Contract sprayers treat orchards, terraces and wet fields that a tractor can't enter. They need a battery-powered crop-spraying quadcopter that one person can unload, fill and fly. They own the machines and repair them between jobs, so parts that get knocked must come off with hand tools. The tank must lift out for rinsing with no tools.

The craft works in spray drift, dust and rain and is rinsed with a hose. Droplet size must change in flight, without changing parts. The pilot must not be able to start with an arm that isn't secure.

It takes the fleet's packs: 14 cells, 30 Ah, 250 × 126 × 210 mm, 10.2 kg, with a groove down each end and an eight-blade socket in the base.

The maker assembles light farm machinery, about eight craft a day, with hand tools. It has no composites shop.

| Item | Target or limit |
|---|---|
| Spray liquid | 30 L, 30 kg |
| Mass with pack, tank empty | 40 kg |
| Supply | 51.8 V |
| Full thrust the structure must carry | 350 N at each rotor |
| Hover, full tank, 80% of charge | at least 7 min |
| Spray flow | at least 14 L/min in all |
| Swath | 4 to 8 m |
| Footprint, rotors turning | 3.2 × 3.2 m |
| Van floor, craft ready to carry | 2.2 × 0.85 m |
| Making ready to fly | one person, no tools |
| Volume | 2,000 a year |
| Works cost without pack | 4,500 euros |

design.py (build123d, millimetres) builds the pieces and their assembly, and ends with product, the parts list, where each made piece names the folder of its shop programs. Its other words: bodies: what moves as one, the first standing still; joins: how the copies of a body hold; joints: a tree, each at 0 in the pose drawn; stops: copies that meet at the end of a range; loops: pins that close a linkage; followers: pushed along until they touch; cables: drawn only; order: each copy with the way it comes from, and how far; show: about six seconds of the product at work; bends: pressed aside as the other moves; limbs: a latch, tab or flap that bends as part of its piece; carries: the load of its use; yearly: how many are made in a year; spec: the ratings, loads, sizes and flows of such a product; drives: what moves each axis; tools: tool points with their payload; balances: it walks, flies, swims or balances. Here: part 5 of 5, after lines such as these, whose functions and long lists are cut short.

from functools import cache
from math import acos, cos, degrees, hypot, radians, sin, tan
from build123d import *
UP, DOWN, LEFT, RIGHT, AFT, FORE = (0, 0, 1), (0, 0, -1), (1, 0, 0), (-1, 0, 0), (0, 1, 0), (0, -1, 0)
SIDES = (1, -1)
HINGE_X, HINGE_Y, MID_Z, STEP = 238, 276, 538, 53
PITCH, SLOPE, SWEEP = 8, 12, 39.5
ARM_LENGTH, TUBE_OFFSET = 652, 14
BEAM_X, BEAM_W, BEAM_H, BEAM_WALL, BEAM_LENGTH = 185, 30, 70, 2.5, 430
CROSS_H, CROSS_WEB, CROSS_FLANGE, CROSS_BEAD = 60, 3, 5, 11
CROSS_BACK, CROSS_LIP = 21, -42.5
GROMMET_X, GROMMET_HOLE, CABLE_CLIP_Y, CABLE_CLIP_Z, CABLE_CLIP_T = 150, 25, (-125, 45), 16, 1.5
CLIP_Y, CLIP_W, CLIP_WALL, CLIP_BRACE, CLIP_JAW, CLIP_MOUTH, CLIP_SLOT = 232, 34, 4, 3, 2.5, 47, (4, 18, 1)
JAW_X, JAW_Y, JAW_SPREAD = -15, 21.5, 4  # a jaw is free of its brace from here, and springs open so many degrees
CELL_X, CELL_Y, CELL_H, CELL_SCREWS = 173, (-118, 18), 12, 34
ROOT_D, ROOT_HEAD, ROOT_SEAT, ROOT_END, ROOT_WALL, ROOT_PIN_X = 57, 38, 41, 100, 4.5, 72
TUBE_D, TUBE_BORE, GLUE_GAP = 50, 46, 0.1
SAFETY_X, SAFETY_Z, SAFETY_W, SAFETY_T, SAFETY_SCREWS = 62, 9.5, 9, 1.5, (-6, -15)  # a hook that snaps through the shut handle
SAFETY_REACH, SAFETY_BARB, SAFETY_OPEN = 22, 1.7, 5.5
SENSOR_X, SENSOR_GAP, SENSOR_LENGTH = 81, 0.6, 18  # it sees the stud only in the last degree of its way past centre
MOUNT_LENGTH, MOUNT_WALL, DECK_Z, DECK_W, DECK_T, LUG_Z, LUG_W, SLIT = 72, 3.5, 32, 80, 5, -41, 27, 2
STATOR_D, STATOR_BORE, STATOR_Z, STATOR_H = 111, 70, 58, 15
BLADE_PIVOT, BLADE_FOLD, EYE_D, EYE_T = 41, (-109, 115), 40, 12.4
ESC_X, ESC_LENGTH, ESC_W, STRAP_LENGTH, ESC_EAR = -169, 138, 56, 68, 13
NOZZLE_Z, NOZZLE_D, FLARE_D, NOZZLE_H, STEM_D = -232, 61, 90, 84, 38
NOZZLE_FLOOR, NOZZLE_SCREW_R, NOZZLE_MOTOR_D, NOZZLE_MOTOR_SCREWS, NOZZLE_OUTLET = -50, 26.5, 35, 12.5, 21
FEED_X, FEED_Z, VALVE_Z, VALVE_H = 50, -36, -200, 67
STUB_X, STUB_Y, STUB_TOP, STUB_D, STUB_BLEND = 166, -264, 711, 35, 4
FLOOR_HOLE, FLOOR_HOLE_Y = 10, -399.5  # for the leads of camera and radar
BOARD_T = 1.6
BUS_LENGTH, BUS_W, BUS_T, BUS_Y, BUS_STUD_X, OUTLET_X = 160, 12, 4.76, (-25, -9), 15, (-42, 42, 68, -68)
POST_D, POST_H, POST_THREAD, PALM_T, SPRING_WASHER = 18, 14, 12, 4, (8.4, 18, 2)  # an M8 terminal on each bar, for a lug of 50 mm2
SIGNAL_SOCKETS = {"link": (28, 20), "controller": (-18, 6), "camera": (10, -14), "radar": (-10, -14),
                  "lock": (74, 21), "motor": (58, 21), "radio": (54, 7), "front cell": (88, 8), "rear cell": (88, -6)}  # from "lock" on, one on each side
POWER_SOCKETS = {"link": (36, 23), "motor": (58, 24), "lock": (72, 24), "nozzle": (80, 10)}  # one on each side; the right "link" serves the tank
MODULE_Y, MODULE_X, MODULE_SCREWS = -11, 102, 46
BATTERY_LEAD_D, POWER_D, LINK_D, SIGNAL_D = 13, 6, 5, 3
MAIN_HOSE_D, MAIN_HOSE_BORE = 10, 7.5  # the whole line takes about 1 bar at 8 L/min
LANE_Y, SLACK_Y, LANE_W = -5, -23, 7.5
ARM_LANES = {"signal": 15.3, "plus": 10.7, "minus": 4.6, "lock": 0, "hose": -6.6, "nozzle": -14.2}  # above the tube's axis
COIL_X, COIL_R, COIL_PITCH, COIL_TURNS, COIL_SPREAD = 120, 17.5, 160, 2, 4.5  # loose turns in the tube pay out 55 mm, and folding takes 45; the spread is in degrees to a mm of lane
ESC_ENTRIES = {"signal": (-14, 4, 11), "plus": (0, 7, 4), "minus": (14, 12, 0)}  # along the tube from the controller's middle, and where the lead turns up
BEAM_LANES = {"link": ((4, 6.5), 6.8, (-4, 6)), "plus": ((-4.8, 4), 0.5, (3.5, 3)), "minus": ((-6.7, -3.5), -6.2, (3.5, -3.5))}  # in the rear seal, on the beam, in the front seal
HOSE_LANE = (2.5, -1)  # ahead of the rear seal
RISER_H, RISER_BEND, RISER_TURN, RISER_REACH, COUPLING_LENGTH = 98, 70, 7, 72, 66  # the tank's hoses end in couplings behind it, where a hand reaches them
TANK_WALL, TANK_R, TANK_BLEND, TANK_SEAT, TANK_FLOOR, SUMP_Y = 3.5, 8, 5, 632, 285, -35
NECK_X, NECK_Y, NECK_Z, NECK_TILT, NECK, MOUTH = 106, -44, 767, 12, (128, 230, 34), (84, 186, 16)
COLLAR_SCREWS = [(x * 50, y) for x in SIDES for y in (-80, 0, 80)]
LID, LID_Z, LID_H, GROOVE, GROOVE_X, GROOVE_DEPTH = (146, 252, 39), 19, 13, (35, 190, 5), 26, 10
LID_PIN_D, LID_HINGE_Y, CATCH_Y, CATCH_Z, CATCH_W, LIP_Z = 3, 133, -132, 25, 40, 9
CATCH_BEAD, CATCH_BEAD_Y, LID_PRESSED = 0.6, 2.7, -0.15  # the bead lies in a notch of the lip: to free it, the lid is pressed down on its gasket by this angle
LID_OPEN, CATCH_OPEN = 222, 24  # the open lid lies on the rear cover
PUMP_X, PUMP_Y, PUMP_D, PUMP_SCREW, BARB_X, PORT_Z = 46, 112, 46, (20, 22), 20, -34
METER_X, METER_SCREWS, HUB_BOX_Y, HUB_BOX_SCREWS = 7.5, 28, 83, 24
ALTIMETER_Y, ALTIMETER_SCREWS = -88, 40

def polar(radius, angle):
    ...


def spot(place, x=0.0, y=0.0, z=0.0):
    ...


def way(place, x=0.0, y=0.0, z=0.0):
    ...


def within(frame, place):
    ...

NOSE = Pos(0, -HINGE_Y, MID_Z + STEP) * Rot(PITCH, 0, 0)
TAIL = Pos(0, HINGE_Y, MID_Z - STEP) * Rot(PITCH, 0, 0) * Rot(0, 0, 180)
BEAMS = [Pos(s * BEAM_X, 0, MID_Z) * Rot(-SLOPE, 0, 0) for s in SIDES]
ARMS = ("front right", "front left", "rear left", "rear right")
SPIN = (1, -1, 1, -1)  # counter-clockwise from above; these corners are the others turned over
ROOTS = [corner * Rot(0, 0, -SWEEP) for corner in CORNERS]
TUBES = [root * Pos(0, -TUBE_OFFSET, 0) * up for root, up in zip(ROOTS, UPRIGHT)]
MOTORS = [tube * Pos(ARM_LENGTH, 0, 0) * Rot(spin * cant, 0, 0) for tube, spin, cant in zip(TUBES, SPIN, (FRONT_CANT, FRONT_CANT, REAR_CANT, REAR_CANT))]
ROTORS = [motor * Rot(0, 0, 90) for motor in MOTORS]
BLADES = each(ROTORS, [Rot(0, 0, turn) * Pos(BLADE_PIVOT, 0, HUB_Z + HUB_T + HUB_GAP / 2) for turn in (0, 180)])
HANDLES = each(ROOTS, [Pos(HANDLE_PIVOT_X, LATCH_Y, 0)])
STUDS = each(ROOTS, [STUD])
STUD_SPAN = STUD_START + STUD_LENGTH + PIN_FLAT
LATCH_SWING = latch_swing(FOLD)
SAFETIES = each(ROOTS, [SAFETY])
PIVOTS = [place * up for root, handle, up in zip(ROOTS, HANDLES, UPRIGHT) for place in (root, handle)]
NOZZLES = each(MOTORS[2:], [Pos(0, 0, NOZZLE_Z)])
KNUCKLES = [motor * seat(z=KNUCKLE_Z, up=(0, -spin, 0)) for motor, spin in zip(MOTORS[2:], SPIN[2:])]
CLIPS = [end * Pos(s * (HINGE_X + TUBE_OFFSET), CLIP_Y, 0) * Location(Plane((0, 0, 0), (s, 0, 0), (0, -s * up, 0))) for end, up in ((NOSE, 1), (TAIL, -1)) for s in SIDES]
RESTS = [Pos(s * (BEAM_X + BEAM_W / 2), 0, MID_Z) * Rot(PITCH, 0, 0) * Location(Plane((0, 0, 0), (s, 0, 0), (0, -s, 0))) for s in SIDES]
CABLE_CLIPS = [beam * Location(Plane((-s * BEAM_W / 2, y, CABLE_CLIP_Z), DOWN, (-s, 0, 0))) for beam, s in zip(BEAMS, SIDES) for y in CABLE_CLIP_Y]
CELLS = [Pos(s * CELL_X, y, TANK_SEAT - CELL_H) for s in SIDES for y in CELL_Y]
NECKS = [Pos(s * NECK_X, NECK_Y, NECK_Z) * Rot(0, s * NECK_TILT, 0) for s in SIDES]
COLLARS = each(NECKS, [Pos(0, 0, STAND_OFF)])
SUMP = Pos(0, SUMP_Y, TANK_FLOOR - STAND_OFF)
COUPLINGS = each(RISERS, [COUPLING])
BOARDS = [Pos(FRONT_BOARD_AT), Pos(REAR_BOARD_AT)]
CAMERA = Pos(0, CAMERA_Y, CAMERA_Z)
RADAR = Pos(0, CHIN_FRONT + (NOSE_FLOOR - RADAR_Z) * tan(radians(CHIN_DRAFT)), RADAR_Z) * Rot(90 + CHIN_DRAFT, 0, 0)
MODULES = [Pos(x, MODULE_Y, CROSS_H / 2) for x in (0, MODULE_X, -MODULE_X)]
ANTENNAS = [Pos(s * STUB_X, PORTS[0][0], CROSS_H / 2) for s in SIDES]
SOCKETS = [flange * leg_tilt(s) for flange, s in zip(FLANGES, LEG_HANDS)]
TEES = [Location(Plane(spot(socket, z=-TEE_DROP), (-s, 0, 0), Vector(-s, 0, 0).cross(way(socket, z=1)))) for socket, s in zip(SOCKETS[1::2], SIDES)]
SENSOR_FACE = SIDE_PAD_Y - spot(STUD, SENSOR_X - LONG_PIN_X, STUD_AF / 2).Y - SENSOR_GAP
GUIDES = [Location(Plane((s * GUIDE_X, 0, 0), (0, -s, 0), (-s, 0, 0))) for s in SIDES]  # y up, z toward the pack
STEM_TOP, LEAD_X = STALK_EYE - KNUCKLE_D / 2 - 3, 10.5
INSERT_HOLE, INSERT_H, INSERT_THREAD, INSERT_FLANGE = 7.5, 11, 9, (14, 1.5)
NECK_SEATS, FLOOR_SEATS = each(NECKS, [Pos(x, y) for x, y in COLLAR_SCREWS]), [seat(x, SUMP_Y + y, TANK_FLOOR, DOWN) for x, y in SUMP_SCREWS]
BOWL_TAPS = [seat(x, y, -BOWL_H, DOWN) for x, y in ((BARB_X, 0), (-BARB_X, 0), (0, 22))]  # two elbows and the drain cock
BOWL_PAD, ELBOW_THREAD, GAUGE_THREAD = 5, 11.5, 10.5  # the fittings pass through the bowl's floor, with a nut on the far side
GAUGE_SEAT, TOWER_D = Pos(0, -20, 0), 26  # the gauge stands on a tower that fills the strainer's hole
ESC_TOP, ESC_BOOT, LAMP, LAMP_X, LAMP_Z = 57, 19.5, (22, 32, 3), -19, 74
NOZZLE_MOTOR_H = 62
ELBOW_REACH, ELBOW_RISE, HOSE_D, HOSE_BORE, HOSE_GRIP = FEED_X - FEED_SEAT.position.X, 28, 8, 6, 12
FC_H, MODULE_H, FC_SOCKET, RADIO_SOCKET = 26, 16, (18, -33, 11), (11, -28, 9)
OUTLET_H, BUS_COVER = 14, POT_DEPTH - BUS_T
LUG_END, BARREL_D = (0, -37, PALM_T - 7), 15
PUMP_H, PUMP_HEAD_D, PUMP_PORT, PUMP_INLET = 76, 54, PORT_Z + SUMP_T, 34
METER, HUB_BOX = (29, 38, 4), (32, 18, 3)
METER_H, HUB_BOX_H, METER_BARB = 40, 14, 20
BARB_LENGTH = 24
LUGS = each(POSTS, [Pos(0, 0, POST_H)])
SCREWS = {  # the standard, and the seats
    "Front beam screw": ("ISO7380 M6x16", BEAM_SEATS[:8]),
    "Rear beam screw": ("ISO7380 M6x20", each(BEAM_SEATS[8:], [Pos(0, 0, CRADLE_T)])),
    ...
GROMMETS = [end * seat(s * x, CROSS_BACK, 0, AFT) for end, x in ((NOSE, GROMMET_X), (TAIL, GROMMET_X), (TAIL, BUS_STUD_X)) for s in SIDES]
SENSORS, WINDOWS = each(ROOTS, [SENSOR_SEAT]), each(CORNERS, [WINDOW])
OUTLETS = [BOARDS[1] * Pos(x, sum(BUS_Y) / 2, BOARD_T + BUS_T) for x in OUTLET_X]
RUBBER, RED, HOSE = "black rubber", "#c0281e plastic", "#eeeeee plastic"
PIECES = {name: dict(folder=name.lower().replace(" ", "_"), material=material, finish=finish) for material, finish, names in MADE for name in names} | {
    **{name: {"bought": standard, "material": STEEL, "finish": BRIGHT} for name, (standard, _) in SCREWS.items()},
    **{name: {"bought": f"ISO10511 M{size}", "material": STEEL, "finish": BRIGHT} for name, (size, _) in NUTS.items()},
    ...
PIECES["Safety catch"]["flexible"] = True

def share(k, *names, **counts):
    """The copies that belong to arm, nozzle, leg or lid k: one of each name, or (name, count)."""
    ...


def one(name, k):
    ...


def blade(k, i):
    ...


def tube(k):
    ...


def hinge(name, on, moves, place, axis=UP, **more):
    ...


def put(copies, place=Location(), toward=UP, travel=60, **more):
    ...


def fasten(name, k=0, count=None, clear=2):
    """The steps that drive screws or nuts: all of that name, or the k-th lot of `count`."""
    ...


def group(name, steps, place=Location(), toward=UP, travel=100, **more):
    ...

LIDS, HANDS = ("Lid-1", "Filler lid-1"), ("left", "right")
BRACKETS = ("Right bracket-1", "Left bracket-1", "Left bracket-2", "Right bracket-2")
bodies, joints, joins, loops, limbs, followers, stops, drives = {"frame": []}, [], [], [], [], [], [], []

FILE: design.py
for k, name in enumerate(ARMS):
    arm, rotor, handle, stud, safety = (f"{name} {part}" for part in ("arm", "rotor", "handle", "stud", "safety catch"))
    bodies[arm] = [tube(k), *share(k, "Arm root", ("Hinge washer", 2), "Root pin", "Lock sensor", "Safety catch", ("Safety catch screw", 2), "Wear band", "Band screw", "Speed controller", "Arm lamp",
                                   "Controller strap", ("Controller screw", 4), "Motor mount", ("Clamp screw", 2), "Index screw", ("Motor screw", 4), "Bumper", ("Bumper screw", 2),
                                   "Stator carrier", "Stator", ("Bearing outer ring", 2), "Wave spring", "Bearing keeper")]
    bodies[rotor] = share(k, "Bell", "Magnet ring", "Motor shaft", "Circlip", ("Bearing inner ring", 2), "Bearing spacer", "Rain disc", ("Rain disc screw", 4), ("Hub plate", 2), "Hub spacer",
                          ("Hub screw", 4), ("Blade bolt", 2), ("Blade nut", 2), ("Blade nut washer", 2), ("Blade washer", 4))
    bodies[handle], bodies[stud] = share(k, "Latch handle"), share(k, "Long pin", "Short pin", "Latch stud", "Stud screw")
    limbs.append({"name": safety, "of": one("Safety catch", k), "box": [[-SAFETY_BARB - 1, -SAFETY_REACH - 6, -SAFETY_W], [SAFETY_T + 1, -SAFETY_T - 1, SAFETY_W]],
                  "at": spot(SAFETIES[k], SAFETY_T / 2, -SAFETY_T - 1), "axis": way(SAFETIES[k], z=1), "range": [0, SAFETY_OPEN]})
    clip = k + SPIN[k]
    for side in SIDES:
        jaw = f"{name} {'outer' if side > 0 else 'inner'} jaw"
        limbs.append({"name": jaw, "of": one("Arm clip", clip), "box": [[JAW_X, min(0, side * TUBE_D), -CLIP_W], [TUBE_D, max(0, side * TUBE_D), CLIP_W]],
                      "at": spot(CLIPS[clip], JAW_X, side * JAW_Y), "axis": way(CLIPS[clip], z=side), "range": [0, JAW_SPREAD]})
        followers.append({"joint": jaw, "between": [jaw, tube(k)], "toward": -1})
    # Arm, handle and stud are a four-bar. A hand lifts the handle, then swings the arm from 0 to FOLD; that range stands on the stud's hinge, which alone runs one way
    joints += [hinge(f"{name} fold", "frame", arm, ROOTS[k]),
               hinge(handle, "frame", handle, HANDLES[k], holds_by=share(k, "Safety catch", "Latch handle")),
               hinge(f"{name} latch", arm, stud, STUDS[k], DOWN, range=[0, LATCH_SWING], after={rotor: 90, safety: SAFETY_OPEN}, holds_by=[tube(k), one("Arm clip", clip)]),
               hinge(rotor, arm, rotor, MOTORS[k], (0, 0, SPIN[k]))]
    loops.append({"between": [stud, handle], "at": spot(STUDS[k], STUD_SPAN), "axis": way(ROOTS[k], z=1)})
    stops += [{"joint": f"{name} latch", "at": 0, "between": share(k, "Latch stud", "Arm root")}, {"joint": f"{name} latch", "at": LATCH_SWING, "between": [one("Arm root", k), BRACKETS[k]]}]
    drives.append({"joint": rotor, "by": share(k, "Stator", "Magnet ring"), "rated": 11, "peak": 22, "speed": 29400})
    for i in (0, 1):
        bodies[f"{name} blade {i + 1}"] = [blade(k, i), one("Blade bush", 2 * k + i)]
        joins.append([one("Blade bush", 2 * k + i), blade(k, i), "press"])  # and shut in by the washers
        joints.append(hinge(f"{name} blade {i + 1}", rotor, f"{name} blade {i + 1}", BLADES[2 * k + i], range=sorted(SPIN[k] * angle for angle in BLADE_FOLD),
                            holds_by=[one("Blade washer", 4 * k + 2 * i), blade(k, i)]))
    joins += [[tube(k), one("Arm root", k), "glue"], [*share(k, "Root pin", "Arm root"), "press"], *[[clamp, tube(k), "clamp"] for clamp in share(k, "Motor mount", "Controller strap", "Wear band")],
              [*share(k, "Stator", "Stator carrier"), "glue"], [*share(k, "Magnet ring", "Bell"), "glue"], [*share(k, "Motor shaft", "Bell"), "press"], [*share(k, "Circlip", "Motor shaft"), "snap"],
              [*share(k, "Arm lamp", "Speed controller"), "glue"],  # comes potted in
              [one("Bearing outer ring", 2 * k + 1), one("Stator carrier", k), "glue"], *[[ring, one("Motor shaft", k), "press"] for ring in share(k, ("Bearing inner ring", 2))]]
for k, (rear, hand) in enumerate(zip(ARMS[2:], HANDS)):
    # The stalk's tilt is set by hand and clamped by its knob, like the camera's by its bolt; neither is listed as a joint
    bodies[f"{rear} arm"] += share(k, "Nozzle bracket", ("Bracket screw", 4), "Knuckle bolt", "Knuckle knob", "Nozzle stalk", ("Stalk screw", 4), "Nozzle gasket", "Nozzle housing", "Nozzle motor",
                                   ("Nozzle motor screw", 2), "Feed elbow", "Drop hose", "Check valve")
    bodies[f"{hand} disc"] = share(k, "Spray disc", "Nozzle shaft", "Disc screw")
    bodies[f"{hand} lid"], bodies[f"{hand} catch"] = [LIDS[k], one("Catch pin", k)] + ["Filler cap-1"] * k, share(k, "Catch")
    joints += [hinge(f"{hand} disc", f"{rear} arm", f"{hand} disc", NOZZLES[k], DOWN),
               hinge(f"{hand} lid", "frame", f"{hand} lid", COLLARS[k] * Pos(0, LID_HINGE_Y, LID_Z), RIGHT, range=[LID_PRESSED, LID_OPEN], after={f"{hand} catch": CATCH_OPEN}),
               hinge(f"{hand} catch", f"{hand} lid", f"{hand} catch", COLLARS[k] * Pos(0, CATCH_Y, CATCH_Z), RIGHT, range=[0, CATCH_OPEN], after={f"{hand} lid": LID_PRESSED},
                     holds_by=share(k, "Catch", "Collar"))]
    drives.append({"joint": f"{hand} disc", "by": share(k, "Nozzle motor", "Nozzle shaft"), "rated": 0.2, "peak": 0.4, "speed": 72000})
    ends = (("Drop hose", "Feed elbow"), ("Drop hose", "Check valve"), ("Riser hose", "Hose coupling"))
    joins += [[one("Riser hose", k), "Flow meter-1", "press"], *[[*share(k, *pair), "press"] for pair in ends]]  # held by barbs and collets
    joins += [[*share(k, "Lid gasket", "Collar"), "press"]]  # stretched round the collar's lip
    joins += [[*share(k, "Terminal post", "Bus bar"), "solder"], [*share(k, "Terminal boot", "Terminal screw"), "press"], [*share(k, "Lid pin", "Collar"), "press"], [one("Catch pin", k), LIDS[k], "press"],
              *[[foot, f"{hand.title()} leg-1", "clamp"] for foot in share(k, ("Foot", 2))], [one("Bus bar", k), "Power board-1", "solder"],
              *[[outlet, one("Bus bar", k), "solder"] for outlet in share(0, ("Power outlet", 4))]]
joins += [["Filler cap-1", "Filler lid-1", "press"], ["Strainer-1", "Sump-1", "press"], *[[nut, "Camera bracket-1", "press"] for nut in share(0, ("Clinch nut", 2))]]
joins += [[insert, "Tank-1", "press"] for insert in share(0, ("Tank insert", len(NECK_SEATS)), ("Floor insert", len(FLOOR_SEATS)))]  # melted or drawn in by their knurls
joins += [[f"{end} potting-1", f"{end} bay-1", "glue"] for end in ("Front", "Rear")]
joins += [["Battery-1", "Battery guide-2", "snap"]]
joins += [["Tank-1", cell, "rests"] for cell in share(0, ("Load cell", 4))]  # it hangs 350 deep between the rails, and lies free so that the cells weigh it
# Thread locker. The other screws in tapped metal get it too, but only those at rotors, discs and hinges are listed
for screw, host, count in (("Pivot screw", "Pivot sleeve", 1), ("Stud screw", "Latch stud", 1), ("Hub screw", "Bell", 4), ("Rain disc screw", "Bell", 4),
                           ("Motor screw", "Stator carrier", 4), ("Clamp screw", "Motor mount", 2), ("Index screw", "Motor mount", 1), ("Safety catch screw", "Arm root", 2), ("Disc screw", "Nozzle shaft", 1)):
    joins += [[one(screw, i), one(host, i // count), "glue"] for i in range(len(SCREWS[screw][1]))]


def frame_steps():
    steps = [put("Left beam-1"), put("Left bracket-1", BEAMS[0], FORE), put("Left bracket-2", BEAMS[0], AFT), *fasten("Front beam screw", 0, 4),
             put(["Front cross beam-1", "Rear cross beam-1"], toward=RIGHT),
             *group("right side", [put("Right beam-1"), put("Right bracket-1", BEAMS[1], FORE), put("Right bracket-2", BEAMS[1], AFT), *fasten("Front beam screw", 1, 4)], toward=RIGHT),
             *fasten("Cross beam screw"), put("Battery cradle-1", toward=DOWN, travel=120), *fasten("Rear beam screw"),
             *[put(one("Battery guide", k), place, travel=20) for k, place in enumerate(GUIDES)], *fasten("Guide screw"), *fasten("Guide nut")]
    for name, places, toward in (("Cable seal", GROMMETS, UP), ("Cable clip", CABLE_CLIPS, UP), ("Window grommet", WINDOWS, UP), ("Arm clip", CLIPS, LEFT), ("Blade rest", RESTS, LEFT)):
        steps += [put(one(name, k), place, toward, 20) for k, place in enumerate(places)]
    return steps + [*fasten("Cable clip screw"), *fasten("Clip screw"), *fasten("Rest screw"), put(["Left tank rail-1", "Right tank rail-1"]), *fasten("Rail screw"),
                    put(share(0, ("Load cell", 4))), *fasten("Cell screw")]


def gear_steps():
    def leg(k):
        bow, mounts = f"{HANDS[k].title()} leg-1", (("Leg mount A-1", "Leg mount B-1"), ("Leg mount B-2", "Leg mount A-2"))[k]
        return [put(bow), *[{"put": [foot], "along": bow} for foot in share(k, ("Foot", 2))], *fasten("Foot screw", k, 2),
                *[put(mount, SOCKETS[2 * k + i], travel=80) for i, mount in enumerate(mounts)], *fasten("Leg bolt", k, 2)]
    steps = [*leg(0), put("Crossbar-1", toward=RIGHT), *group("right leg", leg(1), toward=RIGHT),
             *[put(one(half, k), TEES[k], toward) for k in (0, 1) for half, toward in (("Tee half A", UP), ("Tee half B", DOWN))], *fasten("Tee bolt"), *fasten("Tee nut")]
    return [*group("landing gear", steps, NOSE, DOWN), *[step for k in range(4) for step in fasten("Leg mount screw", k, 4)]]


def electric_steps():
    board = [put("Power board-1"), put(share(0, ("Bus bar", 2))), put(share(0, ("Power outlet", 4), ("Terminal post", 2)))]
    lugs = [{"put": ["Cable lug-1"], "path": [[0, 0, 2], [-POST_D, 0, 0], [0, 20, 0], [0, 0, 60]]}, {"put": ["Cable lug-2"], "path": [[0, 3, 1], [0, 0, 60]]}]
    return [put("Battery plug-1", TAIL, AFT, 30), *fasten("Plug screw"), put("Front bay-1", NOSE, FORE), put("Rear bay-1", TAIL, FORE), *fasten("Bay screw"),
            put("Floor seal-1", toward=DOWN), put("Signal board-1", travel=110), *group("power board", board), *fasten("Board screw"),
            {"put": ["Front potting-1", "Rear potting-1"], "in_place": "poured"}, *lugs, put(share(0, ("Terminal washer", 2))), *fasten("Terminal screw"), put(share(0, ("Terminal boot", 2))),
            put("Splash wall-1", TAIL), *fasten("Splash wall screw"), put(["Flight controller-1", "RTK module-1", "Receiver-1", "Antenna-1", "Antenna-2"], NOSE), *fasten("Module screw")]


def nozzle_steps(k):
    at, side = NOZZLES[k], (0, SPIN[k + 2], 0)
    head = [put(one("Nozzle housing", k)), put(share(k, "Nozzle motor", "Nozzle shaft"), at, travel=100), *fasten("Nozzle motor screw", k, 2), put(one("Spray disc", k), at, DOWN),
            *fasten("Disc screw", k, 1), put(one("Nozzle gasket", k), at), put(one("Nozzle stalk", k), at), *fasten("Stalk screw", k, 4), put(one("Feed elbow", k), at, LEFT),
            put(one("Drop hose", k), at), put(one("Check valve", k), at, travel=20)]
    return [put(one("Nozzle bracket", k), at, DOWN), *fasten("Bracket screw", k, 4), *group(f"{HANDS[k]} nozzle", head, at, DOWN), *fasten("Knuckle bolt", k, 1), put(one("Knuckle knob", k), KNUCKLES[k])]


def arm_steps(k):
    at, root, name = MOTORS[k], ROOTS[k], ARMS[k]
    bearings = [[one("Bearing outer ring", 2 * k + i), one("Bearing inner ring", 2 * k + i)] for i in (0, 1)]
    bell = [put(one("Bell", k)), put(one("Motor shaft", k), at, travel=80), put(one("Magnet ring", k), at, DOWN)]
    motor = [put(one("Stator carrier", k)), put(bearings[1], at, DOWN), put(one("Bearing spacer", k), at, DOWN), put(bearings[0], at, DOWN), put(one("Stator", k), at), *group(f"{name} bell", bell, at),
             *[put(ring, at, DOWN, 20) for ring in share(k, "Circlip", "Wave spring", "Bearing keeper")], put(one("Motor mount", k), at, DOWN), *fasten("Motor screw", k, 4, TUBE_D),
             put(one("Rain disc", k), at), *fasten("Rain disc screw", k, 4)]
    arm = [put(one("Arm root", k)), put(tube(k), root, LEFT, 80), put(one("Root pin", k), TUBES[k]), put(one("Lock sensor", k), SENSORS[k], travel=25), put(one("Safety catch", k), root, FORE),
           *fasten("Safety catch screw", k, 2), put(one("Long pin", k), root), put(one("Latch stud", k), STUDS[k], LEFT, 8), put(one("Wear band", k), root, LEFT, ARM_LENGTH), *fasten("Band screw", k, 1),
           put(share(k, "Speed controller", "Arm lamp"), at), put(one("Controller strap", k), at, DOWN), *fasten("Controller screw", k, 4), *group(f"{name} motor", motor, at, LEFT),
           *fasten("Index screw", k, 1), *fasten("Clamp screw", k, 2), put(one("Bumper", k), at, LEFT), *fasten("Bumper screw", k, 2),
           put(one("Hinge washer", 2 * k), root), put(one("Hinge washer", 2 * k + 1), root, DOWN)]
    handle = [put(one("Latch handle", k)), put(one("Short pin", k), root)]
    return [*group(f"{name} arm", arm, root, LEFT), put(one("Pivot sleeve", 2 * k), PIVOTS[2 * k], travel=90),
            {"group": f"{name} handle", "steps": handle}, {"put": [f"@{name} handle"], "path": [way(STUDS[k], y=-1) * 10, way(root, 1, -1) * 60]},
            put(one("Pivot sleeve", 2 * k + 1), PIVOTS[2 * k], travel=90), put(share(k, ("Pivot washer", 2)), PIVOTS[2 * k], DOWN, 10), *fasten("Pivot screw", k, 2),
            put(one("Stud screw", k), STUDS[k], LEFT, 65)]


def cover_steps():
    chin = [put("Radar mount-1"), put("Front radar-1", RADAR), *fasten("Radar screw")]
    camera = [put("Camera bracket-1"), put(share(0, ("Clinch nut", 2)), toward=DOWN), put(["Camera-1", "Headlamp-1", "Headlamp-2"], toward=FORE), *fasten("Camera bolt"), *fasten("Camera nut")]
    return [*group("camera", camera, toward=DOWN), *fasten("Camera screw"),
            *group("chin", chin, toward=DOWN), *fasten("Chin screw"), put(["Front cover-1", "Rear cover-1"], travel=130), *fasten("Cover screw"), *fasten("Skirt screw")]


def tank_steps():
    def insert(copy, place, opening):
        """It goes in through the opening, and to its hole from inside."""
        out = way(place, z=1)
        return {"put": [copy], "path": [out * -INSERT_H, opening - place.position, out * 40]}

    def sealed_insert(i):
        name = f"sealed insert {i + 1}"
        return [{"group": name, "steps": [put(one("Floor insert", i)), put(one("Insert seal", i), FLOOR_SEATS[i], travel=20)]}, insert("@" + name, FLOOR_SEATS[i], Vector(0, SUMP_Y, TANK_FLOOR))]

    sump = [put("Sump-1"), put(share(0, ("Elbow seal", 3)), toward=DOWN), put(share(0, ("Sump elbow", 2), "Drain cock"), toward=DOWN), put(share(0, ("Elbow nut", 3))),
            put("Gauge seal-1"), put("Level gauge-1"), put("Gauge nut-1", toward=DOWN), put(share(0, ("Pump", 2), "Flow meter", "Height radar"), toward=DOWN, travel=100), put("Cable hub-1"),
            *fasten("Shelf screw"), put("Strainer-1")]
    count = len(COLLAR_SCREWS)
    steps = [put("Tank-1"), *[step for i in range(len(FLOOR_SEATS)) for step in sealed_insert(i)],
             *group("sump", [*sump, put("Sump gasket-1")], toward=DOWN, travel=70), *fasten("Sump screw")]
    for k, at in enumerate(COLLARS):
        steps += [*[insert(one("Tank insert", i), NECK_SEATS[i], NECKS[k].position) for i in range(k * count, (k + 1) * count)],
                  put(one("Neck gasket", k), at), put(one("Collar", k), at), *fasten("Collar screw", k, count), put(one("Lid gasket", k), at), put(LIDS[k], at),
                  put(one("Lid pin", k), at, (SIDES[k], 0, 0), 65), {"put": [one("Catch", k)], "path": [way(at, z=-1), way(at, y=-1) * 40]}, put(one("Catch pin", k), at, (SIDES[k], 0, 0), 55)]
    hoses = [put(share(0, ("Riser hose", 2)), travel=METER_BARB), *[put(one("Hose coupling", k), place, travel=20) for k, place in enumerate(COUPLINGS)]]
    return group("tank", [*steps, put("Filler cap-1", COLLARS[1]), *hoses], travel=520)


def propeller_steps(k):
    at, washers = ROTORS[k], share(k, ("Blade washer", 4))
    steps = [put(one("Hub plate", 2 * k)), put([one("Hub spacer", k), *washers[1::2]], at), put([blade(k, 0), blade(k, 1)], at), put(share(k, ("Blade bush", 2)), at),
             put(washers[::2], at), put(one("Hub plate", 2 * k + 1), at), put(share(k, ("Blade bolt", 2)), at), put(share(k, ("Blade nut washer", 2)), at, DOWN), *fasten("Blade nut", k, 2)]
    return [*group(f"{ARMS[k]} propeller", steps, at), *fasten("Hub screw", k, 4)]


order = [*frame_steps(), *gear_steps(), *electric_steps(), *[step for k in range(4) for step in arm_steps(k)], *nozzle_steps(0), *nozzle_steps(1), *cover_steps(), *tank_steps(),
         *[step for k in range(4) for step in propeller_steps(k)], put("Battery-1", travel=330)]


def cable(d, finish, *runs):
    """Straight runs, each a body and its corners, with bends of a little over three diameters."""
    corners = [(body, Vector(p)) for body, *points in runs for p in points]
    ways = [(b - a).normalized() for (_, a), (_, b) in zip(corners, corners[1:])]
    through = [[*corners[0], ways[0]]]
    for (body, corner), coming, going in zip(corners[1:], ways, ways[1:]):
        reach = 3.1 * d * tan(radians(coming.get_angle(going) / 2))
        through += [[body, corner - coming * reach, coming], [body, corner + going * reach, going]][:1 + (reach > 0.1)]
    return {"d": d, "finish": finish, "through": through + [[*corners[-1], ways[-1]]]}


def points(place, *corners, side=1):
    return [spot(place, side * x, y, z) for x, y, z in corners]


def riser(end, name, side, z):
    """From a socket of that end's board up to a height over the cross beam's middle."""
    board, (x, y) = (BOARDS[0], SIGNAL_SOCKETS[name]) if end is NOSE else (BOARDS[1], POWER_SOCKETS[name])
    foot = spot(board, side * x, y, BOARD_T)
    return [foot, foot + (0, 0, (z - within(end, Pos(foot)).position.Z) / cos(radians(PITCH)))]


def along_beam(side, lead):
    """From the rear seal through both clips of a side beam to the front seal."""
    (rear_x, rear_z), z, (front_x, front_z) = BEAM_LANES[lead]
    x = BEAM_W / 2 + POWER_D / 2 + 0.1
    return [*points(TAIL, (GROMMET_X + rear_x, LANE_Y, rear_z), (GROMMET_X + rear_x, 40, rear_z), side=-side),
            *points(BEAMS[side < 0], (-x, CABLE_CLIP_Y[1] + 12, z), (-x, CABLE_CLIP_Y[0] - 12, z), side=side),
            *points(NOSE, (GROMMET_X + front_x, 40, front_z), (GROMMET_X + front_x, LANE_Y, front_z), side=side)]


def into_arm(k, lead):
    """Through the bracket's window and past the pivot into the tube."""
    z, v = ARM_LANES[lead], LANE_W + TUBE_OFFSET
    return points(ROOTS[k], (-(LANE_Y + v * cos(radians(SWEEP))) / sin(radians(SWEEP)), -v, -SPIN[k] * z))


def through_root(k, lead, end=COIL_X - 30):
    return [f"{ARMS[k]} arm", *[spot(TUBES[k], x, SPIN[k] * LANE_W, ARM_LANES[lead]) for x in (ROOT_HEAD / 2, end)]]


def coiled(k, lead):
    """The slack for folding: loose turns along the tube's wall, side by side with the other leads."""
    turns = [(COIL_X + i * COIL_PITCH / 6, *polar(COIL_R, COIL_SPREAD * ARM_LANES[lead] + 60 * i)) for i in range(6 * COIL_TURNS + 1)]
    return [*through_root(k, lead), *[spot(TUBES[k], x, SPIN[k] * y, z) for x, y, z in turns]]


def to_controller(k, lead):
    x, y, z = ESC_ENTRIES[lead]
    return [*coiled(k, lead), *points(TUBES[k] * Pos(ARM_LENGTH + ESC_X + x, 0, 0), (-13, SPIN[k] * y, z), (0, SPIN[k] * 4, ESC_BOOT))]


def arm_cables(k):
    side, own, end, arm, found = (-1, 1, 1, -1)[k], -SPIN[k], (NOSE, TAIL)[k // 2], f"{ARMS[k]} arm", []
    for lead, finish, pole in (("plus", RED, 1), ("minus", RUBBER, -1)):
        z, outlet = ARM_LANES[lead], spot(OUTLETS[k], pole * side * 5, -14, OUTLET_H / 2)
        if end is NOSE:
            run = [*points(TAIL, (abs(outlet.X), LANE_Y, BEAM_LANES[lead][0][1]), side=-side), *along_beam(side, lead), spot(NOSE, side * 183, LANE_Y, z)]
        else:
            run = points(TAIL, (abs(outlet.X), SLACK_Y, z), (155, SLACK_Y, z), (183, LANE_Y, z), side=own)
        found.append(cable(POWER_D, finish, ["frame", outlet, *run, *into_arm(k, lead)], to_controller(k, lead)))
    signal = points(end, (120, -45, 14), (176, LANE_Y, ARM_LANES["signal"]), side=own)
    lock = points(end, (125, -70, 12), (160, -42, ARM_LANES["lock"]), (186, LANE_Y, ARM_LANES["lock"]), side=own)
    sensor = points(SENSORS[k], (0, 0, SENSOR_FACE - SENSOR_LENGTH - 10), (0, 0, SENSOR_FACE - SENSOR_LENGTH))
    found += [cable(SIGNAL_D, RUBBER, ["frame", *riser(end, "motor", side, 14), *signal, *into_arm(k, "signal")], to_controller(k, "signal")),
              cable(SIGNAL_D, RUBBER, ["frame", *riser(end, "lock", side, 16), *lock, *into_arm(k, "lock")], [*through_root(k, "lock", ROOT_SEAT), *sensor])]
    for y in (-6.5, 0, 6.5):
        found.append(cable(POWER_D, RUBBER, [arm, *points(MOTORS[k], (ESC_X + ESC_LENGTH / 2, y, DECK_Z), (-53, y, DECK_Z), (-53, y, STATOR_Z - 3.5))]))
    return found


def spray_cables(k):
    side, own, arm = SIDES[k - 2], -SPIN[k], f"{ARMS[k]} arm"
    (seal_x, seal_z), z, low = HOSE_LANE, ARM_LANES["hose"], ARM_LANES["nozzle"]
    hose = [*points(COUPLINGS[k - 2], (0, 0, COUPLING_LENGTH / 2 - HOSE_GRIP), (0, 0, RISER_REACH)),
            *points(TAIL, (GROMMET_X + seal_x, 50, seal_z), (GROMMET_X + seal_x, LANE_Y, z), side=own), *into_arm(k, "hose")]
    lead = [*riser(TAIL, "nozzle", side, 10), *points(TAIL, (125, -60, -12), (165, LANE_Y, low), side=own), *into_arm(k, "nozzle")]
    stalk = points(MOTORS[k], (42, 0, low), (42, 0, LUG_Z - 7.5), (LEAD_X, 0, LUG_Z - 7.5), (LEAD_X, 0, NOZZLE_Z + NOZZLE_FLOOR + NOZZLE_MOTOR_H))
    suction = points(SUMP, (BARB_X, BARB_LENGTH, PORT_Z), (BARB_X, 39, PORT_Z), (PUMP_X, 63, PORT_Z), (PUMP_X, PUMP_Y - PUMP_INLET, PORT_Z), side=side)
    return [cable(MAIN_HOSE_D, HOSE, ["frame", *hose], [*coiled(k, "hose"), *points(MOTORS[k], (-130, 0, z), (-30, 0, 0), (FEED_X, 0, 0), (FEED_X, 0, VALVE_Z + VALVE_H - HOSE_GRIP))]),
            cable(LINK_D, RUBBER, ["frame", *lead], [*coiled(k, "nozzle"), *stalk]), cable(MAIN_HOSE_D, HOSE, ["frame", *suction]),
            cable(MAIN_HOSE_D, HOSE, ["frame", *points(SUMP, (PUMP_X - PUMP_HEAD_D / 2 - 1, PUMP_Y, PORT_Z), (METER[0] / 2, PUMP_Y, PORT_Z), side=side)]),
            cable(SIGNAL_D, RUBBER, ["frame", *points(SUMP, (HUB_BOX[0] / 2, HUB_BOX_Y - 4, 8), (PUMP_X, HUB_BOX_Y - 4, 8), (PUMP_X, PUMP_Y - PUMP_D / 2, 8), side=side)])]

def body_cables():
    (seal_x, seal_z), gauge, drain = BEAM_LANES["link"][0], GAUGE_SEAT.position, BOWL_TAPS[2].position.Y
    found = [cable(BATTERY_LEAD_D, finish, ["frame", spot(TAIL, -s * BUS_STUD_X, CROSS_BACK + 3), spot(lug * Pos(LUG_END), y=-11), spot(lug, *LUG_END)])
             for s, lug, finish in zip(SIDES, LUGS, (RED, RUBBER))]
    thick = [[*riser(TAIL, "link", 1, 16), spot(TAIL, -90, -22, 16), *along_beam(1, "link"), spot(NOSE, 60, -12, 0), *riser(NOSE, "link", 1, 0)[::-1]],
             [*riser(TAIL, "link", -1, 16), *points(TAIL, (90, -22, 16), (GROMMET_X + seal_x, LANE_Y, seal_z), (GROMMET_X + seal_x, 34, seal_z), (137, 170, 72)),
              *points(SUMP, (0, 122, 122), (0, HUB_BOX_Y, 30), (0, HUB_BOX_Y, HUB_BOX_H + 8))],
             [*riser(NOSE, "controller", 1, CROSS_H / 2 + FC_SOCKET[2]), *points(NOSE * MODULES[0], FC_SOCKET, side=-1)]]
    thin = [points(SUMP, (0, HUB_BOX_Y, 0), (0, HUB_BOX_Y, -20), (0, PUMP_Y - METER[1] / 2, -20)),
            points(SUMP, (3.2, HUB_BOX_Y, 0), (3.2, HUB_BOX_Y, -42), (9, drain, -42), (0, gauge.Y, -42), (0, gauge.Y, gauge.Z - GAUGE_THREAD)),
            points(SUMP, (-3.2, HUB_BOX_Y, 0), (-3.2, HUB_BOX_Y, -42), (-9, drain, -42), (-3.2, ALTIMETER_Y + 15, -42)),
            [*riser(NOSE, "camera", 1, -2), (1.6, FLOOR_HOLE_Y, 574), (1.6, FLOOR_HOLE_Y, 508), (34, FLOOR_HOLE_Y - 16, 508), *points(CAMERA, (34, 6, -7), (34, -10, -7))],
            [*riser(NOSE, "radar", 1, -2), (-1.6, FLOOR_HOLE_Y, 574), (-1.6, FLOOR_HOLE_Y, 412), *points(RADAR, (0, -82, 11), (0, -39, 11))]]
    x, y, z = RADIO_SOCKET
    coaxial = {1: [RADIO_SOCKET, (x, y - 12, z), (STUB_X - MODULE_X, y - 12, z + 4)],
               -1: [(0, y, z), (0, y - 4, z), (0, y - 20, z + 7), (-STUB_X - MODULE_X, y - 20, z + 7)]}
    for side, module, antenna, cells in zip(SIDES, MODULES[1:], ANTENNAS, (CELLS[:2], CELLS[2:])):
        thin += [[*riser(NOSE, "radio", side, CROSS_H / 2 + z), *points(NOSE * module, (x, y - 30, z), RADIO_SOCKET, side=-side)],
                 [*points(NOSE * MODULES[1], *coaxial[side]), spot(NOSE * antenna, 0, -3.5, z + 4)]]
        for cell, name, level, lane in zip(cells, ("front cell", "rear cell"), (2, 6), (140, 145)):
            up = riser(NOSE, name, side, 33)
            thin.append([*points(cell, (9, -9, level), (16, -22, level), side=side), (side * (CELL_X + 16), -150, TANK_SEAT - CELL_H + level),
                         spot(NOSE, side * lane, 35, 33), (side * lane, up[1].Y, up[1].Z), *up[::-1]])
    return found + [cable(d, RUBBER, ["frame", *run]) for d, runs in ((LINK_D, thick), (SIGNAL_D, thin)) for run in runs]


# Supply rails
#   52 V main: the battery (43 to 58.8 V; 180 A in loaded hover, 570 A peak; its own protection cuts a short), its 600 A plug, two 50 mm2 leads, M8 terminals,
#     the bus bars (57 mm2, each half 300 A), four outlets of 150 A
#   52 V nozzles: 11.6 A each at most, behind the power board's 15 A fuses F1 and F2, on 25 A plugs; pumps: 1.4 A behind F3, and avionics: 0.5 A behind F4, both 2 A, on 3 A pins
#   12 V, from three converters of 100 V and 1 A that limit their own current. CORE, 0.6 A: flight controller, receiver, RTK module. AUX, 0.9 A: camera, front radar,
#     front lock sensors behind a fuse, and the 5 V regulator of the load cells. SPRAY, on the power board, 0.3 A: the tank and the rear lock sensors, behind a fuse each
# Drives and sensors
#   Rotor motors: each its own speed controller on the arm, by three phase leads; two power leads and a signal lead (its own throttle pulse, and the flight CAN)
#     reach that through the tube. No encoder and no brake
#   Nozzle motors: their own drivers, by a lead (52 V and speed pulse) through each rear tube from the power board
#   Pumps (52 V), flow meter and height radar (12 V), all on a CAN of their own, and level gauge: the tank's cable hub, which one cable joins to the power board
#   Lock sensors (12 V): through the hinge to the nearer board, and on to four inputs of the flight controller, which won't arm unless every stud lies past centre
#   Load cells, camera, front radar, RTK module, receiver: a lead each to the signal board; a coaxial lead from each antenna to the RTK module
#   Stop: disarming by radio stops all drives, and the battery's switch cuts every rail
cables = [*[c for k in range(4) for c in arm_cables(k)], *spray_cables(2), *spray_cables(3), *body_cables()]


def at_all(places, joint, angle):
    return {f"{place} {joint}": angle for place in places}


show = [{"move": at_all(ARMS, "rotor", 90) | at_all(HANDS, "lid", LID_PRESSED), "seconds": 0.3},
        {"move": at_all(ARMS, "safety catch", SAFETY_OPEN) | at_all(HANDS, "catch", CATCH_OPEN), "seconds": 0.2},
        {"move": at_all(ARMS, "latch", LATCH_SWING) | at_all(HANDS, "lid", LID_OPEN), "seconds": 1.4},
        {"move": at_all(ARMS, "latch", 0) | at_all(HANDS, "lid", LID_PRESSED), "seconds": 1.4},
        {"move": at_all(ARMS, "safety catch", 0) | at_all(HANDS, "catch", 0), "seconds": 0.2},
        {"move": at_all(HANDS, "lid", 0), "seconds": 0.1},
        {"move": at_all(ARMS, "rotor", 1440) | at_all(HANDS, "disc", 2880), "light": True, "seconds": 3.2, "steady": True}]

product = {
    "name": "Spraying quadcopter, 30 L",
    "yearly": 2000,
    "pieces": PIECES, "bodies": bodies, "joins": joins, "joints": joints, "loops": loops, "limbs": limbs, "followers": followers, "stops": stops, "drives": drives, "order": order,
    "bends": [[one("Lid gasket", k), lid] for k, lid in enumerate(LIDS)],
    "cables": cables, "show": show,
    "balances": True,
    "tools": [{"on": "Tank-1", "at": [0, NECK_Y, MID_Z], "payload_kg": 30}],
    "carries": [{"on": ["Tank-1"], "newtons": 300}],
    "spec": {"grams": 40000, "volts": 51.8,
             "flows": [{"of": "water", "bar": 1, "in": spot(motor, FEED_X, 0, VALVE_Z + VALVE_H / 2), "out": spot(nozzle, 0, NOZZLE_OUTLET, NOZZLE_FLOOR - 1), "bore": 5}
                       for motor, nozzle in zip(MOTORS[2:], NOZZLES)],
             "loads": [{"on": one("Motor mount", k), "newtons": 350, "way": UP} for k in (1, 2)]},  # full thrust, at 2,550 rpm; the right side is alike
}
